**Background**

A specialist maker of arm prostheses sells through orthopaedic dealers and clinics. Some people who have lost a hand below the elbow can't command an arm by their muscles. They need one that follows brain signals and a camera's view. The product is a set: a left forearm prosthesis with a motorised hand, a right bench hand that shows its drives for training, and a headset.

**Goals**

- Arm: hook grip 2 kg; fingertip pinch 8 N; a finger closes in 1.2 s unloaded.
- Bench hand: 0.3 kg on one fingertip.
- A grip holds when power fails, yet can be prised open by hand.
- The wrist turns 150° under power, also with 0.5 kg held 100 mm off the forearm's line. It bears 200 N across the palm.
- Headset: four brain-signal channels with reference and bias, and two camera views, as the maker's decoding software expects. It fits heads of 540 to 600 mm girth and runs 8 h, with the cameras on for a twentieth of the time.

**Constraints**

- 240 sets a year; a premium product.
- The whole set weighs 980 g at most.
- The arm is at most 520 mm long, and its palm at most 85 mm wide without the thumb.
- The wearer's stump, in a liner with a locking pin, has a girth of 195 mm near its rounded end and 222 mm at the socket's mouth. Each socket follows a scan.
- Both hands run on 7.4 V. The clinics' bench supplies trip at 7 A.
- No arm drive may run, and no headset may be worn, on a charger.
- Dry indoor use, with dust and hair.
- A dealer changes a finger of the arm with hand tools.
- The maker is a small prosthetics workshop. It can't pay for a large hardened tool for each shape, and a few technicians assemble everything by hand.

---

**What the loads ask**

A 2 kg hook load is 19.6 N, or 4.9 N on each of four fingers. With the load at the far end of the middle segment, and the curl of the joints counted, the lever is at most about 90 mm. That is 0.44 N m at a knuckle, to be held without current. A pinch of 8 N acts on the index at an effective lever of at most about 105 mm, so its drive must give 0.84 N m. The wrist needs 0.5 × 9.81 × 0.1 = 0.49 N m for its off-centre load.

**1. Motors in the palm, not tendons from the forearm**

The stump begins 117 mm behind the rear edge of the wrist's collar. Wrist motor, battery and pin lock fill that length. Tendons would also have to pass the turning wrist beside the leads. So every digit has its own 10 × 12 mm gearmotor, ten in all.

**2. A worm that locks**

Spur or bevel gears would need current or a brake to hold. A single-start worm of module 0.5 on a 6 mm pitch diameter has a lead angle of 4.8°, and locks itself.

- Arm: 100:1 gearbox and 24-tooth wheel. At a 1 A limit, 0.1 N m × 24 × 0.42 = 1.0 N m.
- Bench hand: 75:1 and 32 teeth, for the same torque and speed.
- Thrust in the arm is 1.0 N m / 6 mm = 167 N, and 1.4 N m / 6 mm = 233 N when its coupling slips. A thrust ball bearing at each end of the worm takes it, with a static rating still to be confirmed; a small ball bearing and a bronze bush take the side loads.

The 32-tooth wheel is 17.4 mm across its rim, more than the arm's 16 mm high finger root. The arm therefore has the smaller wheel, right on the knuckle. In the bench hand the larger wheel stays in the palm and works the finger through a crank and rod.

**3. A grip that gives way to force**

A locked worm would pass every knock to its teeth. In the arm a tolerance ring couples wheel and finger, and slips at 1.4 N m, over three times the hook load. A pull of about 20 N or less on a long fingertip opens the grip. The bench hand has no such clutch, so a trainee's finger that is caught when power fails stays caught. Each of its five worm drives needs a slipping coupling between wheel and crank; its slip torque and room have to be worked out, and it adds mass.

**4. Nylon fingers with steel where pins press**

Crossed links curl the outer joints, so one motor closes a finger. In a fist a link of the arm pushes with about 300 N. A 2 mm pin in the 3.85 mm nylon cheek alone would press with 39 MPa. A hardened steel cheek beside it takes two thirds, which leaves 13 MPa. A steel root plate carries the wheel's torque into the first segment, and a soft steel anchor plate holds the knurled pins in the housing. Flanged steel bushes spread the joint pins' load.

**5. Two thumbs**

The arm's thumb has one motor. The wearer swings it by hand through 100°, beside the palm or opposite the fingers, and a ball plunger holds both places. A second motor would add mass at the far end. The bench hand is there to show its drives, so a micro servo swings its thumb.

**6. A hollow wrist**

A motor on the wrist's axis would block the leads. I put a 14 mm planetary motor beside a spindle with a 10 mm bore and join them by 12 and 42 teeth: 0.25 × 3.5 × 0.9 = 0.79 N m, rated at 0.78. A brake on the motor holds the wrist without current, and a slipping ring at 2.1 N m guards the gears. A pin in a groove ends the travel at 180°, so the leads only twist.

The bearings' centres are 24.5 mm apart. With 200 N on the palm, 98 mm ahead of the front one, they carry 800 and 1,000 N, against static ratings of 1,040 and 1,250 N.

**7. Forearm and socket apart**

A black nylon core carries wrist, battery, switch and power board. Only the socket follows the scan. It widens on every side toward its mouth, so the stump goes straight in, and a shuttle lock takes the liner's pin. Four thin white covers are bonded on.

**8. A hoop for the head**

A cloth cap would hold electrodes but give cameras no firm seat. A springy hoop carries six dry comb electrodes and two camera pods. Two racked straps under a ratchet dial each move 46 mm, which changes the girth by 92 mm. The USB socket faces the temple, so a plug keeps the headset off the head.

**9. Power and leads**

One controller board, 46 × 26 mm, serves either hand and limits each gearmotor to 1 A. The bench hand's five motors and its servo stay under 6 A. In the arm, a rocker switch cuts all drives, and so does a charging plug.

**Making**

- 47 different nylon pieces (PA12) are printed from powder: no tool, and the socket changes with each wearer. Pin holes are reamed and the drives' seats milled, because those set the gear mesh.
- Worms: stainless 420, turned, hardened, ground and polished. Wheels: phosphor bronze, hobbed with a throat that wraps the worm.
- Links and plates: stainless 420, laser-cut (the root plates milled) and, except for the anchor plates, hardened.
- Spindle, collar, housing and motor plate of the wrist: aluminium 6061-T6, turned, then milled where they aren't round.
- Ribbed pads: moulded NBR. Discs and joint stops: cut from NBR sheet.

**Assembly and service**

1. Build each finger with its worm and motor, and close its two half housings with one screw.
2. Fit switch, power board and battery into the core, then the socket with its lock; bond the covers.
3. Slide on the collar, fit the wrist unit, pass the leads through and add neck and palm.
4. Fit the thumb, then the fingers from above; plug in the leads and close the back.
5. In the bench hand, screw fingers and board to the back plate, then set on the palm plate with thumb and servo.
6. Join the headset's straps, hoop, pods and electrodes.

To change a finger, the dealer lifts the back cover (three screws), unplugs the board, which hangs under it, and undoes the finger's two screws.

**Check**

- Hook, 2 kg: the drives hold it; nylon segments and mounts to be tested.
- Pinch, 8 N: about 9.5 N before joint friction; to be tested.
- Closing, 1.2 s: 90° at 95°/s takes 0.95 s, but that is the motor's no-load speed at 7.4 V; to be tested with the drive's friction and a low battery.
- Bench fingertip, 0.3 kg: at most 0.34 N m against 0.35 N m rated; to be tested.
- Grip without power, and prising open: in the arm, to be tested on worn gears. Missed in the bench hand: its fingers and thumb lock but can't be prised open. The servo that swings the thumb lets go without power, but the thumb bends in a plane only 2.75 mm from the swing axis. In a pinch, even the edge of its 11.5 mm wide pad, about 45 mm out from that axis, needs a friction of just (2.75 + 5.75) / 45 = 0.19 to keep the thumb from swinging, which rubber should give; to be tested.
- Wrist, 150° with 0.5 kg off its axis: travel met, 180°; torque 0.78 against 0.49 N m.
- 200 N on the palm: bearings met; nylon cuff, forearm core and socket joint, with their screws, to be worked out and tested.
- Mass, 980 g: missed. The estimate is 1,120 g, to be weighed. That is 140 g too much even before the bench hand's couplings, and I know no cheap cure: may the set weigh more, as nobody wears the bench hand?
- Length and width: met, about 460 and 77 mm.
- Stump and liner: fit to be tested on the wearer.
- 7.4 V and 7 A: met, the bench hand stays under 6 A.
- Channels and cameras: number met, four channels with reference and bias, two cameras; electrode places and data format to be checked with the maker's decoding software.
- Heads: met, about 528 to 620 mm.
- Headset, 8 h: 100 mAh / (8 + 44/20) mA = 9.8 h; to be tested.
- Chargers: met by the drive cut-out and the socket's place.
- Dust and hair: the wrist is sealed against dust; the fingers and the bench hand's gear windows are not. To be tested; if dirt reaches the gears, these openings need covers.
- Finger change by a dealer: met, five screws and the board's plugs.
- 240 sets a year: no large hardened tools needed; labour to be tested.
- Cost: not costed.

Weak spots that stay open:

- The bronze wheels see an estimated 780 MPa at the current limit. No larger wheel fits the knuckle, so they are wear parts and full force is for brief grips. But an 8 N pinch already takes 0.84 of the 1.0 N m: their life must be worked out before release, and a stronger bronze found if it is short.
- The hoop is slim at the brow. Pulling one end with 6 N gives 6 × 166 / 19 = 52 MPa even before its lead groove is counted, and about 6 × 166 / 13 = 77 MPa with it. Printed PA12 breaks at about 48 MPa, so the brow must be made thicker.
- A finger's drive mounts bear only an estimated 40 N sideways at the fingertip. The side loads of daily use have to be worked out, and the mounts widened if they are higher.

The model that follows still has the bench hand without slipping couplings. I won't release it until they are in, the wheels' life is worked out, the hoop's brow is thicker and the set weighs no more than the buyer allows.

design.py (build123d, millimetres) builds the pieces and their assembly, and ends with product, the parts list, where each made piece names the folder of its shop programs. Its other words: bodies: what moves as one, the first standing still; joins: how the copies of a body hold; joints: a tree, each at 0 in the pose drawn; stops: copies that meet at the end of a range; loops: pins that close a linkage; couples: gears, screws, belts and cables; followers: pushed along until they touch; springs: their two ends; cables: drawn only; order: each copy with the way it comes from, and how far; show: about six seconds of the product at work; stands: false if it is held, hung or bolted down; mounted: what a wall, door or bench holds; yearly: how many are made in a year; spec: the ratings, loads, sizes and flows of such a product; drives: what moves each axis; tools: tool points with their payload. Part 1 of 5:

FILE: design.py
"""Brain-controlled forearm prosthesis: the open hand, the arm and the headset."""
import functools
import math
from bisect import bisect
from collections import namedtuple
from itertools import accumulate

from build123d import *


# ---- Where the three units lie. Both hands point along their own -x; the headset looks along its +x.
OPEN = Pos(54, 118, 0) * Rot(0, 0, 18.5)
ARM = Pos(112.6, -75.3, 44.6) * Rot(0, 0, 29) * Rot(0, -0.8, 0)
WRIST_POSE = 12
HAND = ARM * Rot(WRIST_POSE, 0, 0)
BAND = Pos(-217, -51.5, 0) * Rot(0, 0, -10.5)

# ---- Fits
PLAY = 0.25  # between printed faces that move
SEAT = 0.1  # round a bought part in a printed pocket, and for a bond line
RUN, PRINTED_RUN = 0.05, 0.2  # a reamed and a printed hole over the pin that turns in it
TIGHT = 0.02  # a pressed pin's hole in nylon is reamed to the pin's size, and printed this much under it
LEAD_IN = 0.3  # the chamfer where a piece enters
PIN, AXLE = 2, 3  # hardened pins that hold by a knurl at one end, drawn plain
TAPPER, TAPPER_PILOT, TAPPER_CLEAR, TAPPER_HEAD = 2.2, 1.7, 2.4, 4.6  # ST2.2 screw and its holes

# ---- Finger drive, the same in all ten digits: gearmotor, worm on two bearings, wheel
MOTOR_W, MOTOR_H, MOTOR_CAN, GEARBOX, ENCODER = 12, 10, 15, 9, 3.5  # N20 size
MOTOR_SHAFT, MOTOR_SHAFT_L, MOTOR_FLAT, MOTOR_HOLES = 3, 10, 1, 9
MODULE, PRESSURE, BACKLASH = 0.5, 20, 0.05  # off each tooth: the centres may lie 0.13 close
WORM_PITCH_D, WORM_LEAD = 6, math.pi * MODULE
WORM_D, WORM_ROOT = WORM_PITCH_D + 2 * MODULE, WORM_PITCH_D - 2.5 * MODULE
LEAD_ANGLE = math.degrees(math.atan(MODULE / WORM_PITCH_D))  # under 5 degrees: it locks itself
WORM_MID, WORM_THREAD, WORM_COLLAR, WORM_SCREW = 14, (11.4, 16.6), (6.6, 9.6), 8.1  # from the motor's face
WORM_BORE_DEPTH, WORM_DRILL, WORM_RELIEF, WORM_NECK, WORM_SHOULDER, SET_SCREW = 10.3, 2.9, 4.6, 4.4, 5.8, 2
Ball = namedtuple("Ball", "bore outer width at")
RADIAL, NOSE = Ball(5, 8, 2.5, 3.9), Ball(3, 6, 2, 20.1)  # MR85 and a bronze bush, from the motor's face; they take 30 and 40 N across, and no thrust
THRUSTS = Ball(3, 6, 2.8, 1), Ball(3, 6, 2.8, 17.3)  # an F3-6M at each end of the worm: 167 N at the current limit, 233 N when the clutch slips
SEAT_W = 3  # the seats of rear thrust washer, bearing and nose are milled, and printed TIGHT under
WORM_SEATS = (THRUSTS[0].outer, THRUSTS[0].at - RUN), (RADIAL.outer, RADIAL.at - PLAY), (NOSE.outer, NOSE.at + NOSE.width - SEAT_W)  # diameter, and start from the motor's face
WHEEL_W, THROAT, HOB_D = 3.5, 0.2, WORM_D + MODULE / 2  # a wheel's rim stands this much over its throat
CLUTCH_HUB, CLUTCH_BORE, CLUTCH_W = 7, 8, 3  # in the arm a tolerance ring couples wheel and finger
Wheel = namedtuple("Wheel", "teeth bore crank")
CRANK_WHEEL, KNUCKLE_WHEEL = Wheel(32, AXLE + RUN, 5), Wheel(24, CLUTCH_BORE, 0)
FINGER_RANGE, THUMB_RANGE = 90, 60

# ---- Open hand. In a digit x runs to the tip and z to the pad.
FLOOR, PLATE_TOP, PLATE_T, FRAME_WALL, FOOT_T = 3, 34, 3, 2, 2.5
FINGER_PITCH, INDEX_Y, KNUCKLE_X = 23, 39, (-122.5, -124.5, -123, -118)
NECK, FIRST, OUTER = 18, 38, 39  # wheel to knuckle, knuckle to middle joint, middle joint to tip
CASE_HALF, CASE_FOOT, CASE_BACK, CASE_NOSE, CASE_TOP = 7.3, 10, -25, 9.6, 17.1
CASE_SCREW, CASE_SCREW_SEAT, CASE_MOUNTS, CASE_FRONT = (-13, -1), -3.5, ((-20, 3.7), (-20, -3.7)), (0, 4.9)
BAR_T, BAR_LANE = 1.5, -2.75  # rod and link run beside the wheel, in the digit's middle plane
NOSE_HALF, FIRST_HALF, OUTER_HALF = 4.25, 7, 6.25
FIRST_TOP, OUTER_TOP, PAD_T = 6, 3.5, 2
CRANK_ANGLE, CURL_RADIUS = -135, 4.3
TIP_PAD, SHORT_PAD, PAD_HALF, RIB_PITCH, TIP_RIB_PITCH = (7.5, OUTER), (6.5, 27), 5.75, 2.5, 1.8
SWING_Y, SWING_Z, THUMB_WHEEL = 46, 27, (-42, 41.5)
THUMB_KNUCKLE, MOTOR_LEAN = (23, -1), 12  # x and z from the thumb's wheel; its motor leans toward the servo's wall, and leaves the bay free
THUMB_BACK, THUMB_FACE, THUMB_FORK = (-7, -5.3), (5.6, 4.6), 4.5  # at the knuckle and at the middle joint; the depth of a fork
THUMB_OUTER, THUMB_TIP_R, THUMB_PAD_T, THUMB_PAD_FROM, THUMB_PAD_LAP = 31.5, 3.25, 1.5, 5, 4  # its pad wraps the tip, and laps onto the back
SPRING_D, SPRING_WIRE, SPRING_SPAN, SPRING_LUG, SPRING_EYE, EAR_T = 4.5, 0.35, 18, 3.5, 1.5, 2.5
SPRING_HEELS, SPRING_LEAN = ((-6, -10.3), (-5, -8.8)), 9  # the eyes behind the knuckle and the middle joint, which lift a spring clear as its joint bends
SERVO_L, SERVO_W, SERVO_H, SERVO_OFF, SERVO_LUGS, SERVO_LUG_Z, SERVO_LUG_T = 22.5, 12, 22, 5.5, 28, 15.5, 2.5  # 9 g micro servo
SERVO_FOOT_X, SERVO_WALL, HORN_Z, HORN_T, HORN_L = -4, (-26.5, -22), 26.5, 1.5, 14
CARRIER_HALF, CARRIER_BACK, CARRIER_RIM, BARREL_D, TRUNNION_D, SHORT_AXLE = 6, -8.5, 1.2, (11.4, 9.4), 6.5, 12
CAN_SLEEVE, SLEEVE_TOP, CARRIER_WINDOW = (-35.5, -22.5), (10.4, 13.2), ((-22.5, -14.8), (-5.5, 1))
TRUNNION_SCREW, TRUNNION_BOSS, SWING_PIN_L = (SWING_Y - THUMB_WHEEL[1], 17.5), 5.5, 10  # this screw shuts the halves between the worm's nose and the swing pin
CARRIER_SCREWS = ((-11.4, -0.5), (-27, -3.6), TRUNNION_SCREW)
PIVOT_BOSS = (-72, -65.25)
PALM_OUTLINE = [(-104, 54), (-106, -45.7), (-46, -40.5), (-44.5, -29), (0, -29), (0, 1.5), (SERVO_WALL[1], 1.5), (SERVO_WALL[1], 12), (SERVO_WALL[0], 12), (SERVO_WALL[0], -8), (-67, -8), (-67, 55)]
PALM_BLENDS, BLEND_R, SIDE_POST = (3, 6, 9, 10), 3, 9.5  # its inside corners, and the post beside the board's window
BASE_OUTLINE = [(-111, 60), (-111, -47.5), (-97, -48.5), (-29, -39), (-29, -29), (0, -29), (0, 47), (-14, 47), (-21, 63.5), (-28.5, 63.5), (-27, -1), (-65.5, -1), (-65.5, 57), (-102, 57), (-102, 60)]
PALM_WINDOWS = ((-86, 35, 28, 13.5), (-87, 6, 28, 13), (-87.5, -24.5, 27.5, 14.5))  # x, y, length, width
WALL_FEET, WALL_WEB, WALL_HAUNCH, WALL_KEY = ((-18.5, 17), (-25.2, 60)), (21, 23.5), 9, 8  # the servo's wall is screwed down on both sides of the servo, and webbed to the end wall
PALM_FEET = ((-36.5, -35), (-108, -44), (-108, 56.5), (-12, 12), *WALL_FEET)
POST_T, POST_W, POST_X, POST_SEAT, POST_PILOT = 5, 8, -71.5, FLOOR - 1.15, 7  # posts join palm and back plate into a box that bears the thumb's pinch
PALM_POSTS = ((PIVOT_BOSS[0] + POST_T / 2, 50), *((POST_X, INDEX_Y + BAR_LANE - (k + 0.5) * FINGER_PITCH) for k in (0, 1)), (-5.5, -24))  # under the thumb's pivot, between the motors, in the wrist's corner
SMALL_DISCS = ((-98.5, 48), (-75, 49.5), (-72.5, 21), (-73.5, -8.5), (-100, -37.5), (-76, -36.5))
LARGE_DISCS = ((-57, -23.5), (-16.5, -13))
SMALL_DISC_D, LARGE_DISC_D, DISC_T = 9, 16, 1.5
SENSORS, SENSOR_D, SENSOR_T, SENSOR_TAIL, BUTTON_D, BUTTON_H = ((-86.5, 20), (-88, -9)), 15, 0.5, 17, 13, 2.5
PUCK_D, PUCK_H = 8, 0.6  # a button presses its sensor's film inside the spacer ring
STUB_L, STUB_W, STUB_H, STUB_Z, STUB_WALL, STUB_SCREWS, STUB_SLOT_X, STUB_HOLE_X = 36, 50, 33, 17, 3, (-15, 15), 17, 31
STUB_TUBE = 2  # its wall behind the flange
BUSH_D, BUSH_BORE, END_WALL = 9, 3, 3.5  # the bush that grips the leads
PALM_RIB = ((-62, -END_WALL), (-11, -8.5), (24.5, PLATE_TOP - PLATE_T))  # under the palm, along the thumb's bay
OPEN_BOARD = Pos(-33, -15, 8)

# ---- Controller board, the same in both hands
BOARD_L, BOARD_W, BOARD_T, BOARD_HOLES = 46, 26, 1.2, ((-19.5, -9.5), (19.5, 9.5))
MOTOR_SOCKETS = ((-17, 8.7), (-6, 8.7), (5, 8.7), (-17, 1), (-6, 1), (5, 1))
SERVO_SOCKET, SENSOR_SOCKET, BRAKE_SOCKET, POWER_SOCKET, POWER_PITCH, SOCKET_H, POWER_SOCKET_H = (11, -8.5), (3, -8.5), (-17.5, -4.4), (-10, -10), 2.5, 4, 14
SERVO_GROUND, SERVO_PLUS, SERVO_SIGNAL = -1, 0, 1  # the pins of the servo's JST SH socket, from its middle

# ---- The arm's digits. x runs to the tip and z to the back; the knuckle axis lies under the middle line.
Digit = namedtuple("Digit", "name at fan droop roll rest first middle tip sizes")
FULL, SLIM = ((16.5, 16), (15, 14.5), (13.8, 13.4)), ((13, 14.4), (12.4, 13.4), (11.8, 13))  # width, height at root and joints
DIGITS = (
    Digit("index", (-128, 24, -11), 8.5, 14, 0, 18, 35, 23, 16, FULL),
    Digit("middle", (-132, 6.5, -11), 0, 11.5, 0, 18, 35, 28, 16, FULL),
    Digit("ring", (-129.5, -12.5, -11), -7.5, 10.5, 0, 18, 31, 28, 16, FULL),
    Digit("little", (-124.5, -29.5, -13.3), -13.5, 16, 0, 18, 25, 19, 12.5, SLIM),
    Digit("thumb", (-89, 19.5, -32.5), 5, 36, 82, -31, 33, 0, 23.5, ((20, 24), (15, 14.5), (15, 14.5))),  # placed by its worm, whose axis it swings about
)
RISE, ROOT, FULLNESS = 4, 8.3, 2.7
LINK_T, LINK_LANE, DIGIT_LANE = 1.2, 2.55, 1.3  # lanes count from the worm's plane
LINK_RADIUS, LINK_ANGLE, ANCHOR_ANGLES, EYE, LINK_W = 4, 135, (-146, -40), 2.1, 2.6  # anchors of a finger and of the thumb
ANCHOR_PLATE, ANCHOR_T, ANCHOR_PIN_L, ANCHOR_SKIN = 10, 3, 5, 0.8  # the steel square that holds axle and anchor pin, and the wall behind that pin
TONGUE_HALF, TONGUE_EYE, EAR, LOBE = 3.4, 2.7, 4.2, 6.1
TONGUE_PIN_L, TONGUE_TAIL, TAIL_Z = 6.5, 8, (-1, 3)  # the steel cheek of a tongue, and the tail by which it is bonded in
FORK, CHEEK_TOP, CHEEK_ROUND = ((-4.2, -1.9), (1.9, 3.1)), 5, 0.5  # the steel and the nylon cheek beside the wheel
ROOT_PLATE_T, TANG_STEP, TANG_L, TANG_T, TANG_Z = 5.8, ROOT - 0.3, 9.5, 5, (0.4, 7.5)
KNUCKLE_CASE, KNUCKLE_REAR, KNUCKLE_FOOT = (-7.3, 7.7), 6.2, 7.5
KNUCKLE_SCREW, THUMB_SCREW, KNUCKLE_SCREW_SEAT, KNUCKLE_MOUNTS = (-11.5, -2.5), (-9.5, -1.6), -3.8, ((-17, 3.1), (-17, -3.1))
GRIP_L, GRIP_W, GRIP_T = 7, 7, 1.5
PULP_LEAN, PULP_LEGS, PULP_BACK = 65, (4.5, 6), 3.5  # a finger's pad runs up under its end, where it meets the thumb's
THUMB_PULP, THUMB_PULP_AT = (9, 6), Pos(18.6, 0, -1.1) * Rot(0, -38, 0) * Rot(180, 0, 0)  # the oval pad under the thumb's point
# The thumb's skin, as rows like the hand's: ball and first segment are one taper, from the knuckle; the tip's rows count from its joint.
THUMB_ROWS = [(-43, -7, 5, 1, 19, 2.4, 8), (-33, -14.5, 10, -9, 23.5, 2.5, 6), (-24, -16, 12, -13.5, 25.5, 2.5, 5), (-16, -16, 13, -13.5, 25.2, 2.5, 4), (-8, -14.5, 13, -10.5, 24.2, 2.5, 4), (0, -12, 12, -7, 22.4, 2.5, 4),
              (8, -10, 10, -4.2, 20.2, 2.5, 4), (20, -8.4, 8.4, -3.3, 16.4, 2.6, 4), (31, -7.5, 7.5, -3.2, 13.4, 2.7, 4), (40, -7.4, 7.4, -3, 11.6, 2.7, 4)]
THUMB_TIP_ROWS = [(-7, -7.5, 7.5, -7.2, 9.5, 2.7, 0), (0, -7.5, 7.5, -7.2, 8.6, 2.7, 0), (7, -7.2, 7.2, -6.7, 7.5, 2.6, 0), (13, -6.2, 6.2, -5.4, 6.8, 2.4, 0.6), (18, -4.7, 4.7, -3.2, 6.3, 2.2, 1.6),
                  (21.5, -3, 3, -0.5, 5.6, 2.1, 2.6), (23, -1.6, 1.6, 1.5, 4.7, 2, 3.1), (23.5, -0.4, 0.4, 2.8, 3.6, 2, 3.2)]
THUMB_EAR, THUMB_NOTCH = 5.8, 32  # its ears fill the joint, and leave only a shallow notch of this half angle
CAP_D, CAP_T, CAP_SUNK = 5.6, 0.5, 0.4  # the bright ring on each side of a joint
CAP_SHANK, CAP_LENGTHS = 3.5, (2.8, 1.8)  # it is the flange of a bush, which is shorter in the little finger
SWIVEL_D, SWIVEL_X, SWIVEL_WALL, SWIVEL_RANGE = 18.6, (-30, -12.5), 2.2, 100  # the thumb is set by hand beside the palm or opposite the fingers
KEEPER_X, KEEPER_R, KEEPER_D, KEEPER_L = -26, 7.5, 3, 6  # a set screw in a groove keeps it in and ends its swing
DETENT_X, DETENT_ANGLE, DETENT_D, DETENT_L, DETENT_BALL, DETENT_DEPTH = -18, -12, 5, 12, 3, 0.7
KEEPER_INSERT, DETENT_INSERT = (10.2, 13.2), (11, 17)  # heat-set inserts, from the swing axis
BUFFER_T, BUFFER_FOOT, BUFFER_SIZES = 2, 4.25, ((15.6, 15.6), (14, 14.8), (15, 18))  # the rubber stop on the back of a joint

# ---- The arm's hand: rows are x, y from, y to, z from, z to, fullness, widest line
SHELL = 1.6
HAND_ROWS = [(-142, -37, 34.5, -21.5, 0, 6, -12), (-130, -39, 34.5, -23.5, 4, 5.5, -12), (-114, -39, 34.5, -25, 7.5, 4.2, -11), (-100, -37.5, 37.5, -25.5, 10.5, 3.5, -9),
             (-82, -35, 38, -25.5, 14, 3, -7), (-65, -31, 36, -24, 17.5, 2.6, -4.5), (-55, -27.5, 29.5, -22.5, 19.5, 2.4, -3), (-48, -24.5, 25, -21.5, 20.5, 2.3, -2)]
CUFF_ROWS = [(-48, -24.3, 24.8, -21.3, 20.3, 2.3, -2), (-44, -22.5, 23, -20.8, 20.2, 2.2, -1), (-41, -20.5, 20.5, -20, 20, 2, 0)]
THENAR_SEAM = (-2, 9)  # x and z in the thumb: behind and under it, the ball is part of the palm
PANEL, PANEL_CORNER, PANEL_RISE, PANEL_AT = [(-32, -23.5), (-32, 16), (31, 13), (31, -17.5)], 12.5, 1.8, Pos(-85, 0, 9) * Rot(0, -11.5, 0)
SCALLOP = ((6, 5.6), (0, 3.9), (-7, 3.3), (-11.5, 1.9))  # half of the slot round each knuckle
INDEX_LOBE = ((-2, -13), (1, -7.5), (-0.5, -4.4))  # beside the index finger's drive the shells end where their wall is still whole
RIB, RIB_Y, RIB_T = [(-106, -30), (-106, -15.5), (-98, -15.5), (-62, -20.5), (-62, -30)], (1.5, -17), 2.4  # along the palm's floor
COVER_SCREWS = ((-92, -29), (-53.5, -16), (-60, 28.5))
ARM_BOARD = Pos(-70, 2, 5) * Rot(0, 0, 90) * Rot(180, 0, 0)  # hangs under the back cover
PALM_SENSORS, PALM_FACE, PALM_TAIL, TAIL_SLOT = ((-95, -8), (-73, -8)), -26, 10, (4, 7)  # a tail passes its slot, and its lead is pushed on inside

# ---- Wrist, along the arm's x
NECK_X, NECK_D, WRIST_D = (-41, -28), 37, 45
WRIST_BORE, NECK_BORE, NECK_PILOT = 10, 14, 2  # the plugs of supply and wrist motor pass the spindle
WRIST_SCREW_R, WRIST_SCREW_ANGLES = 11, (30, 150, 270)
NECK_POCKET, NECK_SPOKE, NECK_FLOOR = (8.5, 15.5), 8, 1  # the neck is hollow between its screws: radii, the spoke round a screw, and the floor
FLANGE_X, FLANGE_ROUND, WRIST_RING_X, COLLAR_X = (-28, -21), 2, (-18, -13.7), (-12, 13)
FRONT_BALL, REAR_BALL = Ball(15, 24, 5, -20), Ball(12, 21, 5, 4.5)  # 6802 and 6801: 200 N on the palm puts 1000 and 800 N on them, under their static 1250 and 1040
HOUSING_X, HOUSING_D, COLLAR_BORE, COLLAR_SCREW_X, SEAL_GROOVES = (-20.5, -3), 36, 41.6, -6.5, (39, 41)
SUNK_ANGLES, KEEL_ANGLES = (90, 180, 270), (30, 330)  # the collar's screws, counted from the underside; the two there straddle the pinion
COLLAR_SCREW_ANGLES, COLLAR_THREAD, SPOT_FACE, BEARING_LAND = SUNK_ANGLES + KEEL_ANGLES, 5.2, (6, 0.7), 19.5
FRONT_SEAT, REAR_SEAT = FRONT_BALL.outer - 0.01, REAR_BALL.outer - 0.01  # K7
STOP_R, STOP_ANGLE, STOP_L, STOP_GROOVE, STOP_DEPTH = 16, -90, 10, 4, 2.8  # a dowel in the flange runs in an arc of the housing
PINION_BORE, PINION_FLAT = MOTOR_SHAFT + RUN, MOTOR_FLAT + RUN / 2  # the flat drives, and retaining compound keeps it on
GEAR_X, CLIP_GROOVE, SPINDLE_END = (-2.5, 2), 13.4, REAR_BALL.at + REAR_BALL.width  # DIN 471 14
THRUST_WASHER, REAR_WALL, WALL_BORE = Ball(14.2, 19, 0.5, HOUSING_X[1]), 2, 16  # a pull on the hand goes through the gear to the housing's rear wall
GEAR_SEAT, GEAR_BORE, GEAR_RING_W = 14, 15, 4  # a tolerance ring couples gear and spindle
GEAR_TEETH, PINION_TEETH, PINION_SHIFT, PINION_X = 42, 12, 0.3, (-2.7, 1.8)
PINION_BUSH, BUSH_HOLE_DEPTH = Ball(4, 5, 3, -6), 4  # the pinion's journal runs in the housing, which so holds the centres
PLANET_D, PLANET_L, PLANET_BOSS, PLANET_BOSS_L, PLANET_SHAFT_L, PLANET_HOLES = 14, 57, 6, 1, 15, 10  # the wrist's planetary gear motor
BRAKE_D, BRAKE_L = 13, 11  # the spring-applied brake on its tail
MOUNT_X, MOUNT_R, MOUNT_ANGLES, MOUNT_THREAD, WRIST_RANGE = (3.5, 6), 15, (60, 135, 225, 300), 6, (-12, 168)  # the motor plate's flange, and the screws that hold it on the housing
MOTOR_X, HUB_OUTER, GEAR_ROOM, PINION_SLOT, LUG_ROUND = 11, 24, 23, 15, 3  # the plate's hub carries the rear bearing, and its lug the motor
REGISTER_D, REGISTER_L = 34.4, 1.5  # the spigot that centres it

# ---- Forearm: a black core and a black socket under four white covers
FOREARM_ROWS = [(13, -20.5, 20.5, -21.7, 18.5, 2.2, 0), (40, -26.5, 24, -26.5, 19.5, 2.2, -2), (66, -30.5, 27, -30.5, 22, 2.2, -3), (92, -35, 31, -35.5, 26, 2.2, -4), (124, -40, 36, -42, 31.5, 2.2, -4),
                (150, -42, 40.5, -46, 35.5, 2.2, -4), (180, -41, 43, -47, 39, 2.2, -2), (206, -39, 41.5, -47, 40, 2.2, -1), (230, -36.5, 38.5, -45.5, 37.5, 2.2, 0), (252, -28.5, 32, -40, 28, 2.3, 1)]
COVER_T, BOND, CORE_T, SEAM_X = 1.2, 0.2, 1.5, 114
BRIM = [(217, -55), (222, -26), (232, -3), (243, 14), (246, 30), (246, 55)]  # x, z of the socket's rim
BRIM_DIP, BRIM_DIP_AT, BRIM_BAND = 16, (258, 8), 6  # the hollow in its top, where the rear covers meet, and the least width of the white band along it
SPINE = [(10, -2.5), (105, 4.5), (194, 11.5), (190.5, -5), (186, -25), (173, -29.5), (168, -50), (228, -50), (230, -16), (236, 0), (226.5, 6), (226, 25), (195, 22), (165, 17), (105, 11), (10, 3.5)]
# One wearer's stump in its liner. It widens on every side from its end to the rim, from 195 to 222 in girth, so it goes straight in
STUMP_ROWS = [(186, -31.3, 32.6, -40.5, 26.6, 2.1, -5.5), (206, -32.2, 34.3, -42.5, 27.6, 2.1, -6.5), (230, -33, 35.4, -43.8, 28.4, 2.1, -7), (254, -33.8, 36.4, -44.8, 29.5, 2.1, -7)]
STUMP_END, STUMP_DOME, CUP_T = (130, -30, 30, -38, 25, 2.1, -4), 36, 2  # its rounded end, with the section where the round begins
FAIRING_T, HOLLOW_END = 1, [(196, -60), (196, -38), (216, -6), (235, 18), (235, 60)]  # the socket's outer wall, and x, z of where it joins the inner one
LOCK_D, LOCK_L, LOCK_PIN, BUTTON_REACH = 24, 18, 8, 38  # the shuttle lock that holds the liner's pin
LOCK_SLIDE, SLIDE_Z, LOCK_STROKE, RELEASE_D, STEM_D = (7.5, 11), 11, 3, 10, 4  # its slide, and the button that releases it
KEEL_W, WALL_X, FLOOR_SCREWS, FLOOR_SEAT = 18, (100, 102), ((-23, -19), (19, -19), (-13, 17.5), (9, 17.5)), 4
WALL_WAYS = (-25, -5), (21, -5)  # holes for the leads' plugs
PIPE_D, PIPE_L, PIPE_AT = 3, 13, Pos(109, -2, -36)  # leads the charging lamp's light to the keel
BATTERY, BATTERY_AT, WRAP_T = (50, 30, 15), (84, -2, 4), 1  # in 1.5 mm foam, squeezed by a third
KEEL_AT, SWITCH_X = Pos(78, -1, -32.3) * Rot(0, 11, 0), 9  # the flat for the switch
JACK_AT, JACK, JACK_PANEL = Pos(136, 0, -43.7) * Rot(0, 9, 0), (9, 11, 11), 2.5  # the charging socket snaps into the keel behind the release button
POWER_BOARD, POWER_HOLES, POWER_AT = (32, 18), ((-12.8, 5.8), (12.8, 5.8)), Pos(WALL_X[1] + 3, -2, -17.5) * Plane.YZ.location  # charger and fuses
PACK_SOCKET, OUTPUT_SOCKET, JACK_SOCKET = (10.5, -3), (-11.5, -3), (-1, -3)

# ---- Headset. Stations are x, y, z, thickness, height, lean from upright.
HOOP_STATIONS = [(91, 0, 22, 5, 6, 0), (88, 22, 22, 5, 6, 0), (80, 43, 22, 5, 6, 0), (69, 60, 22, 5, 6, 0), (52, 69, 22, 5, 6.5, 0), (30, 74, 21, 4.5, 8, 0), (8, 76, 20, 4.5, 13, 0),
                 (-22, 76.5, 17, 4.5, 15, 0), (-48, 74, 14, 5, 23, 0), (-66, 70.5, 13, 5.5, 21, 0), (-75, 65.5, 13, 5, 16, 0)]
STRAP_CENTRE, STRAP_R, SLEEVE_H, SLEEVE_ANGLE = -18, 87, 21, 36.5  # the black band round the back of the head
STRAP_T, STRAP_H, STRAP_PLAY, SLEEVE_WALL, STRAP_ANGLES = 1.2, 18, 0.25, 1, (-24.5, 48.5, 50, 54)  # tail, shoulder and tang
STRAP_TRAVEL = (-18, 28)
DIAL_D, DIAL_T, DIAL_TEETH = 20, 5, 28
RACK_MODULE, DIAL_PINION, DIAL_SHIFT, DIAL_SEAT, DIAL_BASE_T = 1, 10, 0.4, 3, 1.5
GROOVE_W = 2.4  # for the leads, along the inner face; they are potted flush in silicone, which is not drawn
HUB, HUB_D, HUB_HALF = (8, 76, 21), 18, 2.5
HUB_SCREW_Z, HUB_SCREW_SUNK, FLAT_HEAD, SPIGOT_D, SPIGOT_L = 24, 0.5, 3.8, 4.8, 2.4  # the countersunk head lies under the face that meets the temple
ARM_STATIONS = [(-40, 71.5, 54.5, 3.5, 7, 22), (-24, 75.5, 45, 3.5, 7.5, 14), (-8, 78, 35, 3.5, 8, 6), (8, 79, 29.5, 3.5, 7, 0), (26, 75, 32, 3.5, 6, 4), (44, 66.5, 37.5, 3.5, 5.5, 10), (61, 54.5, 42.5, 3.5, 5, 16)]
DISHES = (((-51, 67.5, 61), (-0.24, 0.82, 0.52), 34), ((67, 47, 46), (0.75, 0.62, 0.22), 25))  # centre, outward, diameter
TEMPLE_ELECTRODE = ((-48, 71.7, 14), (-0.17, 1, 0))
ELECTRODE_D, ELECTRODE_T, COMB_PITCH, COMB_L = 18, 1, 5.5, 4
POD_H, POD_WALL, POD_ROOF, POD_LID, POD_ROOM_X, POD_SCREWS = 20.5, 1.3, 3.3, 2.6, (50, 38), ((92, 52), (65.5, -67.5))
POD_OUTLINES = ([(22, 78.5), (66, 73.5), (97, 69), (103, 47), (86, 46), (82, 53), (64, 57), (48, 67), (22, 71.5)], [(17.5, -79), (17.5, -72), (44, -68), (77, -59), (79, -74), (36, -77)])
LENSES, LENS_Z, CAMERA = ((2, 0.3), (3, 0.5)), 10.5, (8, 8, 5)  # the side of each pod that has the lens, and how far along it
EEG_BOARD, EEG_AT = (39, 14, 1), Pos(71.5, 65.5, 9.7) * Rot(0, 0, -8) * Rot(90, 0, 0)
EEG_SOCKETS, SLIDE_X = (2.55, 7.9, 13.25), -14.4  # electrodes, far pod and near camera; the switch
ELECTRODE_PINS = (3, 2, -1, 1, 0, -2)  # from the middle of their JST SH socket: the dishes on the four channels, the temples on reference and bias
SLIDE_L, SLIDE_Y, SLIDE_H, SLIDE_TRAVEL, SLIDE_PEG, PEG_Y = 6.7, (-6.3, -3.7), 1.5, 1.5, 1.3, (-7.85, -5)  # the PCM12 switch and its peg
SLIDER_W, SLIDER_Y = 4, (-8.5, -7.25)  # the slider whose fork takes that peg
KNOB_W, KNOB_Y, KNOB_Z, GUIDE_Z = 8, (-9.2, -4.2), (-9, -7.4), (-5.25, -4.25)  # its knob and its guide have the pod's outer wall between them
USB_AT, USB_SHELL, USB_PLUG = (-16, 1.5), (3.4, 8.4, 5), (9, 11)  # micro-USB B faces the temple, so the headset can't be worn with a charger in
CELL, CELL_AT = (22, 4, 14), Pos(51, -72.55, 9.7) * Rot(0, 0, 4.2)
NOSE_ROOT, NOSE_SPLAY, NOSE_BOSS, NOSE_SOCKET = (91, 7, 20.5), 8, 3.2, 3.5  # the top of a nose pad's wire arm, and the boss under the hoop that it is bonded into
NOSE_WIRE, NOSE_FEEDS, NOSE_BENDS, NOSE_BEND_R = 1, (5, 7.5, 4), (75, -50), 2  # down, back, and down again into the pad
NOSE_PAD, NOSE_LUG = (11, 6, 1.8), (2.2, 3)
POD_WAYS = (((63, 61.8), (68.5, 58.8)), ((59, -65.4), (61, -64.8)))
WAY_W, POD_SLITS = 4.5, (((66.5, 59.5), (65.5, 55)), ((60, -65), (59, -61)))  # the leads are laid in through a slit in a pod's inner wall, and their plugs go in by its open floor

SIDES = (1, -1)
ADD, CUT, KEEP = Mode.ADD, Mode.SUBTRACT, Mode.INTERSECT
ALONG_X, ALONG_Y = Rot(0, 90, 0), Rot(90, 0, 0)  # turn a round piece's z to +x, or to -y
UP, OUT = Rot(180, 0, 0), Rot(0, -90, 0)  # a screw that points to +z, or to +x


# ---- Features that many pieces use
def polar(radius, angle, about=(0, 0)):
    return about[0] + radius * math.cos(math.radians(angle)), about[1] + radius * math.sin(math.radians(angle))


def both(half, about=0):
    return about - half, about + half


def side(y):
    """The sketch plane for x and z at this y; what is drawn on it is extruded toward -y."""
    return Plane.XZ.offset(-y)


def block(xs, ys, zs, mode=ADD, radius=0, axis=Axis.Z, at=Location()):
    box = Solid.make_box(xs[1] - xs[0], ys[1] - ys[0], zs[1] - zs[0], Plane((xs[0], ys[0], zs[0])))
    add(at * (box.fillet(radius, box.edges().filter_by(axis)) if radius else box), mode=mode)


def cylinder(d, start, end, at=Location()):
    way = Vector(end) - Vector(start)
    return at * Solid.make_cylinder(d / 2, way.length, Plane(start, z_dir=way))


def rod(d, start, end, mode=ADD, at=Location()):
    add(cylinder(d, start, end, at), mode=mode)


def counterbore(x, y, seat, depth, at=Location()):
    """The hole for a tapping screw that comes from below and bears at z = seat."""
    return cylinder(TAPPER_HEAD, (x, y, seat - 25), (x, y, seat), at).fuse(cylinder(TAPPER_CLEAR, (x, y, seat), (x, y, seat + depth), at))


def cross_hole(d, xz, ys=(-20, 20)):
    rod(d, (xz[0], ys[0], xz[1]), (xz[0], ys[1], xz[1]), CUT)


def lead_in(d, xz, y):
    """The chamfer of a cross hole in the face at y."""
    way = math.copysign(1, y)
    add(Solid.make_cone(d / 2 - 0.1, d / 2 + 0.7, 0.8, Plane((xz[0], y - way * (LEAD_IN + 0.2), xz[1]), z_dir=(0, way, 0))), mode=CUT)


def pin_hole(d, xz, ys=(-20, 20), mouth=0):
    """A hole that is reamed to d; the pin enters by the face at y = mouth."""
    cross_hole(d - TIGHT, xz, ys)
    if mouth:
        lead_in(d, xz, mouth)


def outline(points, radius=0, mode=ADD):
    """A polygon in the open sketch, with rounded corners if wanted."""
    face = Face(Wire.make_polygon(points))
    add(face.fillet_2d(radius, face.vertices()) if radius else face, mode=mode)


def disc(radius, centre=(0, 0), mode=ADD):
    with Locations(centre):
        Circle(radius, mode=mode)


def bar(a, b, width, mode=ADD):
    with Locations(((a[0] + b[0]) / 2, (a[1] + b[1]) / 2)):
        SlotCenterToCenter(math.dist(a, b), width, rotation=math.degrees(math.atan2(b[1] - a[1], b[0] - a[0])), mode=mode)


def sector(radius, start, end, about=(0, 0), mode=ADD):
    a, b = polar(radius, start, about), polar(radius, end, about)
    add(Face(Wire([Edge.make_line(about, a), Edge.make_three_point_arc(a, polar(radius, (start + end) / 2, about), b), Edge.make_line(b, about)])), mode=mode)


def tapped_hole(depth, at):
    """A blind M3 along -z, drilled two pitches deeper than it is tapped."""
    rod(3, (0, 0, 1), (0, 0, -depth), CUT, at)
    rod(2.5, (0, 0, 0), (0, 0, -depth - 1), CUT, at)
    add(at * Pos(0, 0, -depth - 1) * UP * Solid.make_cone(1.25, 0, 0.75), mode=CUT)


def turned(profile, mode=ADD):
    """A solid of revolution about z from (diameter, z) corners."""
    revolve(Plane.XZ * Face(Wire.make_polygon([(d / 2, z) for d, z in profile])), Axis.Z, mode=mode)


# ---- Smooth bodies
def section(x, y0, y1, z0, z1, n, mid, half_side=0):
    """The outline across x: y0 to y1 wide at height mid, z0 to z1 high. n: 2 is an ellipse, 6 nearly square."""
    y, half, edges, spans = (y0 + y1) / 2, (y1 - y0) / 2, [], 10
    for high in (z1 - mid, z0 - mid):
        turns = [k * math.pi / 400 for k in range(401)]
        fine = [(x, y + half * math.copysign(abs(math.cos(t)) ** (2 / n), math.cos(t)), mid + high * (abs(math.sin(t)) ** (2 / n) if 0 < k < 400 else 0)) for k, t in enumerate(turns)]
        run = [0, *accumulate(map(math.dist, fine, fine[1:]))]
        spots = [(bisect(run, s := run[-1] * k / spans) - 1, s) for k in range(1, spans)]
        points = [fine[0], *(tuple(a + (b - a) * (s - run[i]) / (run[i + 1] - run[i]) for a, b in zip(fine[i], fine[i + 1])) for i, s in spots), fine[-1]]
        ways = [(0, 0, math.copysign(run[-1] / spans, way * high)) for way in (1, -1)]
        edges.append(Edge.make_spline([Vector(p) for p in points], [Vector(w) for w in ways], parameters=list(range(spans + 1)), scale=False))
    return Wire([edges[half_side < 0], Edge.make_line((x, y0, mid), (x, y1, mid))] if half_side else edges)


def dome(row, depth, apex=None):
    """Rows that close this end over depth, in its middle or at y = apex."""
    x, y0, y1, z0, z1, n, mid = row
    y = (y0 + y1) / 2 if apex is None else apex
    return [(x + depth * (1 - math.sqrt(1 - f * f)), y + (y0 - y) * f, y + (y1 - y) * f, mid + (z0 - mid) * f, mid + (z1 - mid) * f, n, mid) for f in (0.12, 0.25, 0.4, 0.55, 0.7, 0.82, 0.92, 0.98, 1)]


def even(rows, count):
    """Rows at even steps, on curves that pass through the given ones and never overshoot them."""
    steps = [math.hypot(b[0] - a[0], max(abs(v - u) for u, v in zip(a[1:5], b[1:5]))) for a, b in zip(rows, rows[1:])]
    rates = [[(v - u) / h for u, v in zip(a, b)] for a, b, h in zip(rows, rows[1:], steps)]
    slopes = [rates[0], *([2 * p * q / (p + q) if p * q > 0 else 0 for p, q in zip(a, b)] for a, b in zip(rates, rates[1:])), rates[-1]]
    out = []
    for i in range(count):
        s, k = i * sum(steps) / (count - 1), 0
        while k < len(steps) - 1 and s > steps[k]:
            s, k = s - steps[k], k + 1
        t, h = s / steps[k], steps[k]
        out.append([(1 + 2 * t) * (1 - t) ** 2 * a + t * (1 - t) ** 2 * h * p + t * t * (3 - 2 * t) * b + t * t * (t - 1) * h * q for a, b, p, q in zip(rows[k], rows[k + 1], slopes[k], slopes[k + 1])])
    return out


def body(rows, wall=0.0, half_side=0, tip=0, past=0.0, count=14):
    """A smooth solid along x, or the room inside its wall. half_side: only what lies above (1) or below (-1) the widest line. tip: depth of a dome at the far end. past: how far it runs beyond both ends."""
    slope = lambda k, i: (rows[min(k + 1, len(rows) - 1)][i] - rows[max(k - 1, 0)][i]) / (rows[min(k + 1, len(rows) - 1)][0] - rows[max(k - 1, 0)][0])
    laid = [[r[0], *(r[i] + wall * math.hypot(1, slope(k, i)) * (1 if i % 2 else -1) for i in range(1, 5)), r[5], r[6] - half_side * (wall > 0)] for k, r in enumerate(rows)]
    laid[0][0], laid[-1][0] = laid[0][0] - past, laid[-1][0] + past
    laid = laid[:-1] + dome(laid[-1], -tip)[::-1] if tip else laid
    return Solid.make_loft([section(*r, half_side) for r in even(laid, count)])


def ribbon(stations, inset=0.0):
    """A smooth band through stations; its section is a rounded bar."""
    path = Edge.make_spline([Vector(s[:3]) for s in stations], parameters=list(accumulate([0] + [math.dist(a[:3], b[:3]) for a, b in zip(stations, stations[1:])])))
    wires = []
    for x, y, z, thick, high, lean in stations:
        place = Plane((x, y, z), x_dir=(along := path.tangent_at(Vector(x, y, z))), z_dir=Vector(0, 0, 1) - along * along.Z)
        wires.append(place.location * Rot(lean, 0, 0) * section(0, *both(thick / 2 - inset), *both(high / 2 - inset), 3, 0))
    return Solid.make_loft(wires)


# ---- Bought parts, modelled simply
def make_dowel(d, length):
    with BuildPart() as part:
        rod(d, (0, 0, 0), (0, 0, length))
        chamfer(part.edges().filter_by(GeomType.CIRCLE), d / 10)
    return part.part


def make_screw(d, length, head_d, head_h, pointed=False):
    """A pan or button head screw with its recess; the shank points to -z."""
    point = (0.2 * d, 0.8 * d) if pointed else (0.76 * d, 0.12 * d)
    with BuildPart() as part:
        turned([(0, -length), (point[0], -length), (d, point[1] - length), (d, 0), (head_d, 0), (head_d, 0.4 * head_h), (0.85 * head_d, 0.75 * head_h), (0.55 * head_d, head_h), (0, head_h)])
        with BuildSketch(Plane.XY.offset(head_h)):
            RegularPolygon(0.38 * d, 6)
        extrude(amount=-0.6 * head_h, mode=CUT)
    return part.part


def make_tapper(length):
    return make_screw(TAPPER, length, 4.2, 1.8, pointed=True)


def make_sunk_tapper(length):
    """ISO 7050: the flat of its head lies on z = 0."""
    with BuildPart() as part:
        turned([(0, -length), (0.2 * TAPPER, -length), (TAPPER, 0.8 * TAPPER - length), (TAPPER, (TAPPER - FLAT_HEAD) / 2), (FLAT_HEAD, 0), (0, 0)])
        with BuildSketch():
            RegularPolygon(0.38 * TAPPER, 6)
        extrude(amount=-0.8, mode=CUT)
    return part.part


def make_set_screw(d=SET_SCREW, length=2.5):
    with BuildPart() as part:
        turned([(0, -length), (0.75 * d, -length), (d, 0.12 * d - length), (d, 0), (0, 0)])
        with BuildSketch():
            RegularPolygon(0.26 * d, 6)
        extrude(amount=-d / 2, mode=CUT)
    return part.part


def make_ring(bore, outer, low, high):
    with BuildPart() as part:
        turned([(bore, low), (outer, low), (outer, high), (bore, high)])
    return part.part


def make_tolerance_ring(shaft, bore, width):
    """A corrugated spring strip, drawn as a plain ring that presses into shaft and bore."""
    return make_ring(shaft - 2 * TIGHT, bore + 2 * TIGHT, *both(width / 2))


def make_inner_ring(ball):
    race, edge = ball.bore + 0.32 * (ball.outer - ball.bore), ball.width / 16
    with BuildPart() as part:
        turned([(ball.bore + 2 * edge, 0), (race, 0), (race, ball.width), (ball.bore + 2 * edge, ball.width), (ball.bore, ball.width - edge), (ball.bore, edge)])
    return part.part


def make_outer_ring(ball):
    race, edge = ball.bore + 0.32 * (ball.outer - ball.bore) + 2 * RUN, ball.width / 16
    with BuildPart() as part:
        turned([(race, 0), (ball.outer - 2 * edge, 0), (ball.outer, edge), (ball.outer, ball.width - edge), (ball.outer - 2 * edge, ball.width), (race, ball.width)])
    return part.part


def make_shaft_washer(ball):
    """The turning half of a thrust bearing, with the balls; it bears on the shaft's shoulder at z = 0."""
    return make_ring(ball.bore, ball.outer - 0.2, 0, 0.65 * ball.width - RUN)


def make_housing_washer(ball):
    return make_ring(ball.bore + 0.2, ball.outer, 0.65 * ball.width, ball.width)


def make_plunger():
    """A sprung ball plunger's threaded body; its mouth lies on z = 0."""
    with BuildPart() as part:
        add(Pos(0, 0, DETENT_L) * make_set_screw(DETENT_D, DETENT_L))
        rod(DETENT_BALL + RUN, (0, 0, 0), (0, 0, DETENT_BALL), CUT)
    return part.part


def make_ball(d):
    with BuildPart() as part:
        Sphere(d / 2)
    return part.part


def make_o_ring(bore, cord):
    with BuildPart() as part:
        Torus((bore + cord) / 2, cord / 2)
    return part.part


def can_section(more=0.0):
    with BuildSketch() as sketch:
        Circle(MOTOR_W / 2 + more)
        Rectangle(2 * MOTOR_W, MOTOR_H + 2 * more, mode=KEEP)
    return sketch.sketch


def make_gearmotor():
    """Open spur gearbox, motor can and magnetic encoder; the shaft leaves along +z."""
    tail = -GEARBOX - MOTOR_CAN
    with BuildPart() as part:
        for low, high in ((-2, 0), (-GEARBOX / 2 - 0.8, -GEARBOX / 2), (-GEARBOX, 1 - GEARBOX)):
            block(both(MOTOR_W / 2), both(MOTOR_H / 2), (low, high))
        for x, y, d in ((4.6, 3.6, 2), (-4.6, -3.6, 2), (0, 0, 6), (2.6, -1.8, 5.6), (-2.6, 1.8, 5.6)):
            rod(d, (x, y, 0.5 - GEARBOX), (x, y, -1.9))
        rod(4, (0, 0, 0), (0, 0, 0.7))
        extrude(Pos(0, 0, tail) * can_section(), amount=MOTOR_CAN)
        block(both(MOTOR_W / 2), both(MOTOR_H / 2), (tail - 1.2, tail), radius=2)
        rod(7.5, (0, 0, tail - ENCODER), (0, 0, tail))
        rod(MOTOR_SHAFT + RUN, (0, 0, -4), (0, 0, 1), CUT)
        for x in both(MOTOR_HOLES / 2):
            rod(1.6, (x, 0, -2), (x, 0, 0), CUT)
    return part.part


def make_planetary_motor():
    """Gearbox, motor and encoder in one can; the shaft leaves along +z."""
    with BuildPart() as part:
        turned([(0, -PLANET_L), (PLANET_D - 1, -PLANET_L), (PLANET_D, 0.5 - PLANET_L), (PLANET_D, 0), (PLANET_BOSS, 0), (PLANET_BOSS, PLANET_BOSS_L), (0, PLANET_BOSS_L)])
        rod(MOTOR_SHAFT + RUN, (0, 0, -4), (0, 0, PLANET_BOSS_L), CUT)
        for y in both(PLANET_HOLES / 2):
            rod(1.6, (0, y, -3), (0, y, 0), CUT)
    return part.part


def make_brake():
    with BuildPart() as part:
        turned([(0, -BRAKE_L), (BRAKE_D - 1, -BRAKE_L), (BRAKE_D, 0.5 - BRAKE_L), (BRAKE_D, 0), (0, 0)])
    return part.part


def make_motor_shaft(length=MOTOR_SHAFT_L):
    with BuildPart() as part:
        rod(MOTOR_SHAFT, (0, 0, -3.95), (0, 0, length))
        block((MOTOR_FLAT, MOTOR_SHAFT), both(MOTOR_SHAFT), (2, length), CUT)
    return part.part


# ---- Worm and wheels
def worm_profile():
    """The worm before its thread is cut, as (diameter, z) from the motor's end."""
    start, shoulder, end = THRUSTS[0].at + THRUSTS[0].width, RADIAL.at + RADIAL.width, NOSE.at + NOSE.width
    return [(RADIAL.bore - 0.4, start), (RADIAL.bore, start + 0.2), (RADIAL.bore, shoulder), (WORM_SHOULDER, shoulder), (WORM_SHOULDER, WORM_COLLAR[0]),
            (WORM_D, WORM_COLLAR[0]), (WORM_D, WORM_COLLAR[1]), (WORM_RELIEF, WORM_COLLAR[1]), (WORM_RELIEF, WORM_THREAD[0]), (WORM_D, WORM_THREAD[0]), (WORM_D, WORM_THREAD[1]),
            (WORM_NECK, WORM_THREAD[1]), (WORM_NECK, THRUSTS[1].at), (NOSE.bore, THRUSTS[1].at), (NOSE.bore, end - 0.3), (NOSE.bore - 0.6, end)]


def groove_width(d):
    return WORM_LEAD / 2 + BACKLASH + (d - WORM_PITCH_D) * math.tan(math.radians(PRESSURE))

def make_worm():
    """Single start, right hand; a set screw bears on the flat of the motor's shaft."""
    profile, over = worm_profile(), WORM_D + 0.2
    corners = [(d / 2, 0, way * groove_width(d) / 2) for d, way in ((WORM_ROOT, -1), (over, -1), (over, 1), (WORM_ROOT, 1))]
    groove = Solid.sweep(Face(Wire.make_polygon(corners)), Wire([Edge.make_helix(WORM_LEAD, WORM_LEAD, WORM_PITCH_D / 2)]), is_frenet=True)
    with BuildPart() as thread:
        rod(WORM_D, (0, 0, WORM_THREAD[0]), (0, 0, WORM_THREAD[1]))
        for turn in range(-3, 3):
            add(Pos(0, 0, WORM_MID + turn * WORM_LEAD) * groove, mode=CUT)
    with BuildPart() as part:
        turned([(0, profile[0][1]), *((min(d, WORM_RELIEF) if z in WORM_THREAD else d, z) for d, z in profile if not (d == WORM_D and z == WORM_THREAD[0])), (0, profile[-1][1])])
        add(thread.part)
        turned([(0, 0), (MOTOR_SHAFT, 0), (MOTOR_SHAFT, WORM_BORE_DEPTH), (WORM_DRILL, WORM_BORE_DEPTH), (WORM_DRILL, WORM_BORE_DEPTH + 0.6), (0, WORM_BORE_DEPTH + 0.6 + 0.3 * WORM_DRILL)], CUT)
        rod(SET_SCREW, (-WORM_D, 0, WORM_SCREW), (WORM_D, 0, WORM_SCREW), CUT)
    return part.part


def teeth_outline(teeth, shift=0.0, module=MODULE, rim=0.0):
    """Involute teeth, the first of them on +x. rim: the blank's radius, if it does not go by the shift."""
    pitch, alpha = module * teeth / 2, math.radians(PRESSURE)
    base, tip, root = pitch * math.cos(alpha), rim or pitch + module * (1 + shift), pitch - module * (1.25 - shift)
    roll = lambda r: math.tan(a := math.acos(min(base / r, 1))) - a
    half = lambda r: math.degrees((module * (math.pi / 2 + 2 * shift * math.tan(alpha)) - BACKLASH) / (2 * pitch) + roll(pitch) - roll(r))
    radii, edges = (root, (root + tip) / 2, tip), []
    for k in range(teeth):
        at, step = 360 * k / teeth, 360 / teeth
        rising, falling = [polar(r, at - half(r)) for r in radii], [polar(r, at + half(r)) for r in radii[::-1]]
        edges += [Edge.make_three_point_arc(*rising), Edge.make_line(rising[-1], falling[0]), Edge.make_three_point_arc(*falling), Edge.make_line(falling[-1], polar(root, at + step - half(root)))]
    return Wire(edges)


def centres(wheel):
    return (WORM_PITCH_D + MODULE * wheel.teeth) / 2


def rim_radius(wheel):
    return MODULE * (wheel.teeth + 2) / 2 + THROAT


def throat_shift(z):
    """How far the hob's round falls back, in modules, this far from the wheel's middle plane."""
    return (HOB_D / 2 - math.sqrt((HOB_D / 2) ** 2 - z ** 2)) / MODULE


def make_wheel(wheel):
    """Throated right-hand teeth that wrap the worm and bear on it along a line; a crank pin or the clutch in its bore takes its torque."""
    twist = math.degrees(2 * math.tan(math.radians(LEAD_ANGLE)) / (MODULE * wheel.teeth))  # for each mm of width
    with BuildPart() as part:
        add(Solid.make_loft([Pos(0, 0, z) * Rot(0, 0, z * twist) * teeth_outline(wheel.teeth, throat_shift(z), rim=rim_radius(wheel)) for z in (-WHEEL_W / 2, 0, WHEEL_W / 2)]))
        Torus(centres(wheel), WORM_PITCH_D / 2 - MODULE, rotation=(0, 0, 180 / wheel.teeth), mode=CUT)
        Cylinder(wheel.bore / 2, WHEEL_W + 2, mode=CUT)
        if wheel.crank:
            with Locations((wheel.crank, 0)):
                Cylinder(AXLE / 2, WHEEL_W + 2, mode=CUT)
    return part.part


def motor_place(wheel, flat):
    """In a drive's frame x runs to the digit, y along the wheel's axle and z to the worm."""
    return Pos(-WORM_MID, 0, centres(wheel)) * ALONG_X * Rot(0, 0, 90 * flat)


def drive_pockets(wheel, flat, frame=Location()):
    """Cuts the motor's pocket, the worm's room and the seats, which set the mesh and 0.05 of end float. The cutters reach them through the nose.
    The case screw draws the halves onto bearing and bush; with the lid off, the drive lifts out."""
    at, end = frame * motor_place(wheel, flat), NOSE.at + NOSE.width
    block(both(MOTOR_W / 2 + SEAT), both(MOTOR_H / 2 + SEAT), (-GEARBOX - SEAT, 0), CUT, at=at)
    extrude(at * Pos(0, 0, -GEARBOX - MOTOR_CAN) * can_section(SEAT), amount=MOTOR_CAN, mode=CUT)
    for d, low, high in ((4 + 2 * SEAT, -1, THRUSTS[0].at), (NOSE.outer + 2 * SEAT, RADIAL.at, end - SEAT_W), (NOSE.bore + 2 * PLAY, end, end + 4), (WORM_D + 2 * PLAY, RADIAL.at, WORM_THREAD[1] + 0.5),
                         *((d - TIGHT, start, start + SEAT_W) for d, start in WORM_SEATS)):
        rod(d, (0, 0, low), (0, 0, high), CUT, at)


def case_screw_holes(xz, mounts, foot, head_y):
    """The screw that closes a pair of half housings, and the pilots of those that mount it."""
    cross_hole(TAPPER_HEAD, xz, (-20, head_y))
    cross_hole(TAPPER_CLEAR, xz, (head_y, 0))
    cross_hole(TAPPER_PILOT, xz, (0, 20))
    for x, y in mounts:
        rod(TAPPER_PILOT, (x, y, -foot), (x, y, 7 - foot), CUT)


def make_bar(length, thick, holes, bows=(0, 0), width=LINK_W):
    """A rod or link, flat, from an eye at the origin along x; it bows to pass the joints' dowels."""
    reach = 3.2
    path = [(0, 0), (reach, bows[0]), (length - reach, bows[1]), (length, 0)] if any(bows) else [(0, 0), (length, 0)]
    with BuildPart() as part:
        with BuildSketch():
            for a, b in zip(path, path[1:]):
                bar(a, b, width)
            for eye in (path[0], path[-1]):
                disc(holes / 2 + EYE - PIN / 2, eye)
                disc((holes + RUN) / 2, eye, CUT)
        extrude(amount=thick / 2, both=True)
    return part.part


def between(a, b, lane):
    """Places a bar with its eyes on a and b, which are x and z."""
    return Pos(a[0], lane, a[1]) * ALONG_Y * Rot(0, 0, math.degrees(math.atan2(b[1] - a[1], b[0] - a[0])))


def pin_at(xz, y=0, length=0):
    """Places a screw's head, or the middle of a dowel of this length, at y."""
    return Pos(xz[0], y + length / 2, xz[1]) * ALONG_Y


def ribbed_pad(xs, half, thick, pitch, rib=0.5):
    """Cuts the grooves across a pad's face."""
    count = int((xs[1] - xs[0]) / pitch)
    for k in range(count):
        x = (xs[0] + xs[1]) / 2 + (k - (count - 1) / 2) * pitch
        extrude(side(half + 1) * Face(Wire.make_polygon([(x - 0.3, thick - rib), (x + 0.3, thick - rib), (x + 0.7, thick + rib), (x - 0.7, thick + rib)])), amount=2 * half + 2, dir=(0, -1, 0), mode=CUT)


# ---- Open hand
CRANK_PIN = polar(CRANK_WHEEL.crank, CRANK_ANGLE)  # on the wheel, and the rod's dowel on the first segment
CURL_FROM, CURL_TO = polar(CURL_RADIUS, -CRANK_ANGLE), polar(CURL_RADIUS, CRANK_ANGLE)  # the link's dowels, from the knuckle and from the middle joint
CURL_EYES = CURL_FROM, (FIRST + CURL_TO[0], CURL_TO[1])
SLOT = both(BAR_T / 2 + 0.2)
OPEN_DRIVES = [Pos(x + NECK, INDEX_Y - k * FINGER_PITCH + BAR_LANE, FLOOR + CASE_FOOT) * Rot(0, 0, 180) for k, x in enumerate(KNUCKLE_X)]
CARRIER_AT, LEAN = Plane((*THUMB_WHEEL, SWING_Z), x_dir=(0, 1, 0), z_dir=(-1, 0, 0)).location, Rot(0, -MOTOR_LEAN, 0)
OPEN_DRIVES.append(CARRIER_AT * LEAN)
SPRING_LANE = EAR_T / 2 - FIRST_HALF
SPRING_ANCHORS = polar(SPRING_SPAN, 180 - SPRING_LEAN, SPRING_HEELS[0]), polar(SPRING_SPAN, 180, SPRING_HEELS[1])
SERVO_AT = Plane((SERVO_FOOT_X, SWING_Y, SWING_Z), x_dir=(0, -1, 0), z_dir=(-1, 0, 0)).location
SERVO_LUG_Y = both(SERVO_LUGS / 2, SWING_Y - SERVO_L / 2 + SERVO_OFF)


@functools.cache
def drive_case():
    """Both half housings of an open hand's drive, with the neck that carries the knuckle."""
    worm_z, wheel_r = centres(CRANK_WHEEL), rim_radius(CRANK_WHEEL) + PLAY
    with BuildPart() as part:
        with BuildSketch(side(CASE_HALF)):
            outline([(CASE_BACK, -CASE_FOOT), (CASE_NOSE, -CASE_FOOT), (CASE_NOSE, CASE_TOP - 1.5), (-8, CASE_TOP - 0.5), (-WORM_MID, CASE_TOP), (CASE_BACK, CASE_TOP)], 1)
        extrude(amount=2 * CASE_HALF)
        with BuildSketch(side(BAR_LANE + NOSE_HALF)):
            outline([(CASE_NOSE - 1, -7.5), (NECK - 8, -7.5), (NECK - 7, -1.7), (NECK, -1.7), (NECK, 3.2), (NECK - 2.5, 5.6), (CASE_NOSE - 1, 5.6)])
            disc(3.2, (NECK, 0))
        extrude(amount=2 * NOSE_HALF)
        drive_pockets(CRANK_WHEEL, True)
        cross_hole(2 * wheel_r, (0, 0), both(WHEEL_W / 2 + 0.15))
        block((-wheel_r, NECK + 5), both(SLOT[1], BAR_LANE), (-8.2, 0.5), CUT)  # the rod's lane
        block((0, CASE_NOSE), (BAR_LANE, 0), (-8.2, 0.5), CUT)
        block((NECK - 6, NECK + 5), both(SLOT[1], BAR_LANE), (0, 7), CUT)  # the link's lane
        block((-WORM_MID - GEARBOX + 1, -WORM_MID - 0.5), both(10), (worm_z - 3, 20), CUT)  # windows on gearbox, worm and wheel
        block((WORM_COLLAR[0] + 0.8 - WORM_MID, 3.5), both(10), (3.6, 20), CUT, radius=1.5, axis=Axis.Y)
        block((CASE_BACK + 1.5, CASE_SCREW[0] - 3.5), both(10), (-2, 4), CUT, radius=1.5, axis=Axis.Y)
        pin_hole(AXLE, (0, 0), (0, 20), CASE_HALF)
        pin_hole(AXLE + RUN, (0, 0), (-20, 0))
        pin_hole(AXLE + RUN, (NECK, 0), mouth=BAR_LANE + NOSE_HALF)
        pin_hole(PIN, (NECK + CURL_FROM[0], CURL_FROM[1]), (BAR_LANE, 20), BAR_LANE + NOSE_HALF)
        cross_hole(PIN + PLAY, (NECK + CURL_FROM[0], CURL_FROM[1]), (-20, BAR_LANE))
        case_screw_holes(CASE_SCREW, (*CASE_MOUNTS, CASE_FRONT), CASE_FOOT, CASE_SCREW_SEAT)
    return part.part


def make_drive_half(screw_side):
    """The halves part in the worm's plane, and along the neck in the rod's lane."""
    with BuildPart() as part:
        add(drive_case())
        with BuildSketch(Plane.XY.offset(-20)):
            outline([(-40, 0), (CASE_NOSE, 0), (CASE_NOSE, BAR_LANE), (40, BAR_LANE), (40, 20), (-40, 20)])
        extrude(amount=50, mode=CUT if screw_side else KEEP)
    return part.part


def fork(half, pin_xz, pin_d, reach):
    """The two ears of a segment, outside the nose of the piece before it."""
    with BuildSketch(mode=Mode.PRIVATE) as ear:
        bar((0, 0), (reach, 0), 8)
        bar((0, 0), pin_xz, pin_d + 3.2)
    for y in (half, -NOSE_HALF - PLAY):
        extrude(side(y) * ear.sketch, amount=half - NOSE_HALF - PLAY)


def make_first_segment():
    start, shoulder = 6.2, FIRST - 8
    with BuildPart() as part:
        with BuildSketch(side(FIRST_HALF)):
            outline([(start, -6.5), (shoulder, -5), (shoulder, FIRST_TOP - 1), (shoulder - 2, FIRST_TOP), (start, FIRST_TOP)])
        extrude(amount=2 * FIRST_HALF)
        fillet([e for e in part.edges() if abs(e.center().Y) > FIRST_HALF - 0.1 and e.length > 15], 1.2)
        fork(FIRST_HALF + 0.5, CRANK_PIN, AXLE, start + 1)
        with BuildSketch(side(NOSE_HALF)):
            outline([(shoulder - 1, -4.6), (FIRST - 7.2, -4.6), (FIRST - 6, -1.6), (FIRST, -1.6), (FIRST, 2.9), (shoulder - 1, 4.8)])
            disc(2.9, (FIRST, 0))
        extrude(amount=2 * NOSE_HALF)
        with BuildSketch(side(SLOT[1])):  # the link's slot, open to the back over most of its length
            outline([(0, -2), (14, -3), (14, -9), (FIRST + 5, -9), (FIRST + 5, 9), (FIRST - 4, 9), (FIRST - 4, 2.7), (14, 4.4), (start + 2, 5.2), (start + 2, 9), (0, 9)])
        extrude(amount=2 * SLOT[1], mode=CUT)
        block((0, start + 2.6), SLOT, (-9, 0), CUT)  # room for the rod's eye
        pin_hole(AXLE, (0, 0), mouth=FIRST_HALF + 0.5)
        pin_hole(AXLE, CRANK_PIN, mouth=FIRST_HALF + 0.5)
        pin_hole(PIN + RUN, (FIRST, 0), mouth=NOSE_HALF)
    return part.part


def make_outer_segment():
    start = 5
    with BuildPart() as part:
        with BuildSketch(side(OUTER_HALF)):
            outline([(start, -4.8), (OUTER - 4, -OUTER_TOP), (OUTER - 4, OUTER_TOP), (start, OUTER_TOP)])
            disc(OUTER_TOP, (OUTER - 4, 0))
        extrude(amount=2 * OUTER_HALF)
        chamfer([e for e in part.edges() if abs(e.center().Y) > OUTER_HALF - 0.1 and e.center().X > start + 1], 0.5)
        fork(FIRST_HALF, CURL_TO, PIN, start - 1)
        block((0, start + 2.2), SLOT, (-9, 0.5), CUT)  # room for the link's eye
        pin_hole(PIN, (0, 0), mouth=FIRST_HALF)
        pin_hole(PIN, CURL_TO, mouth=FIRST_HALF)
    return part.part
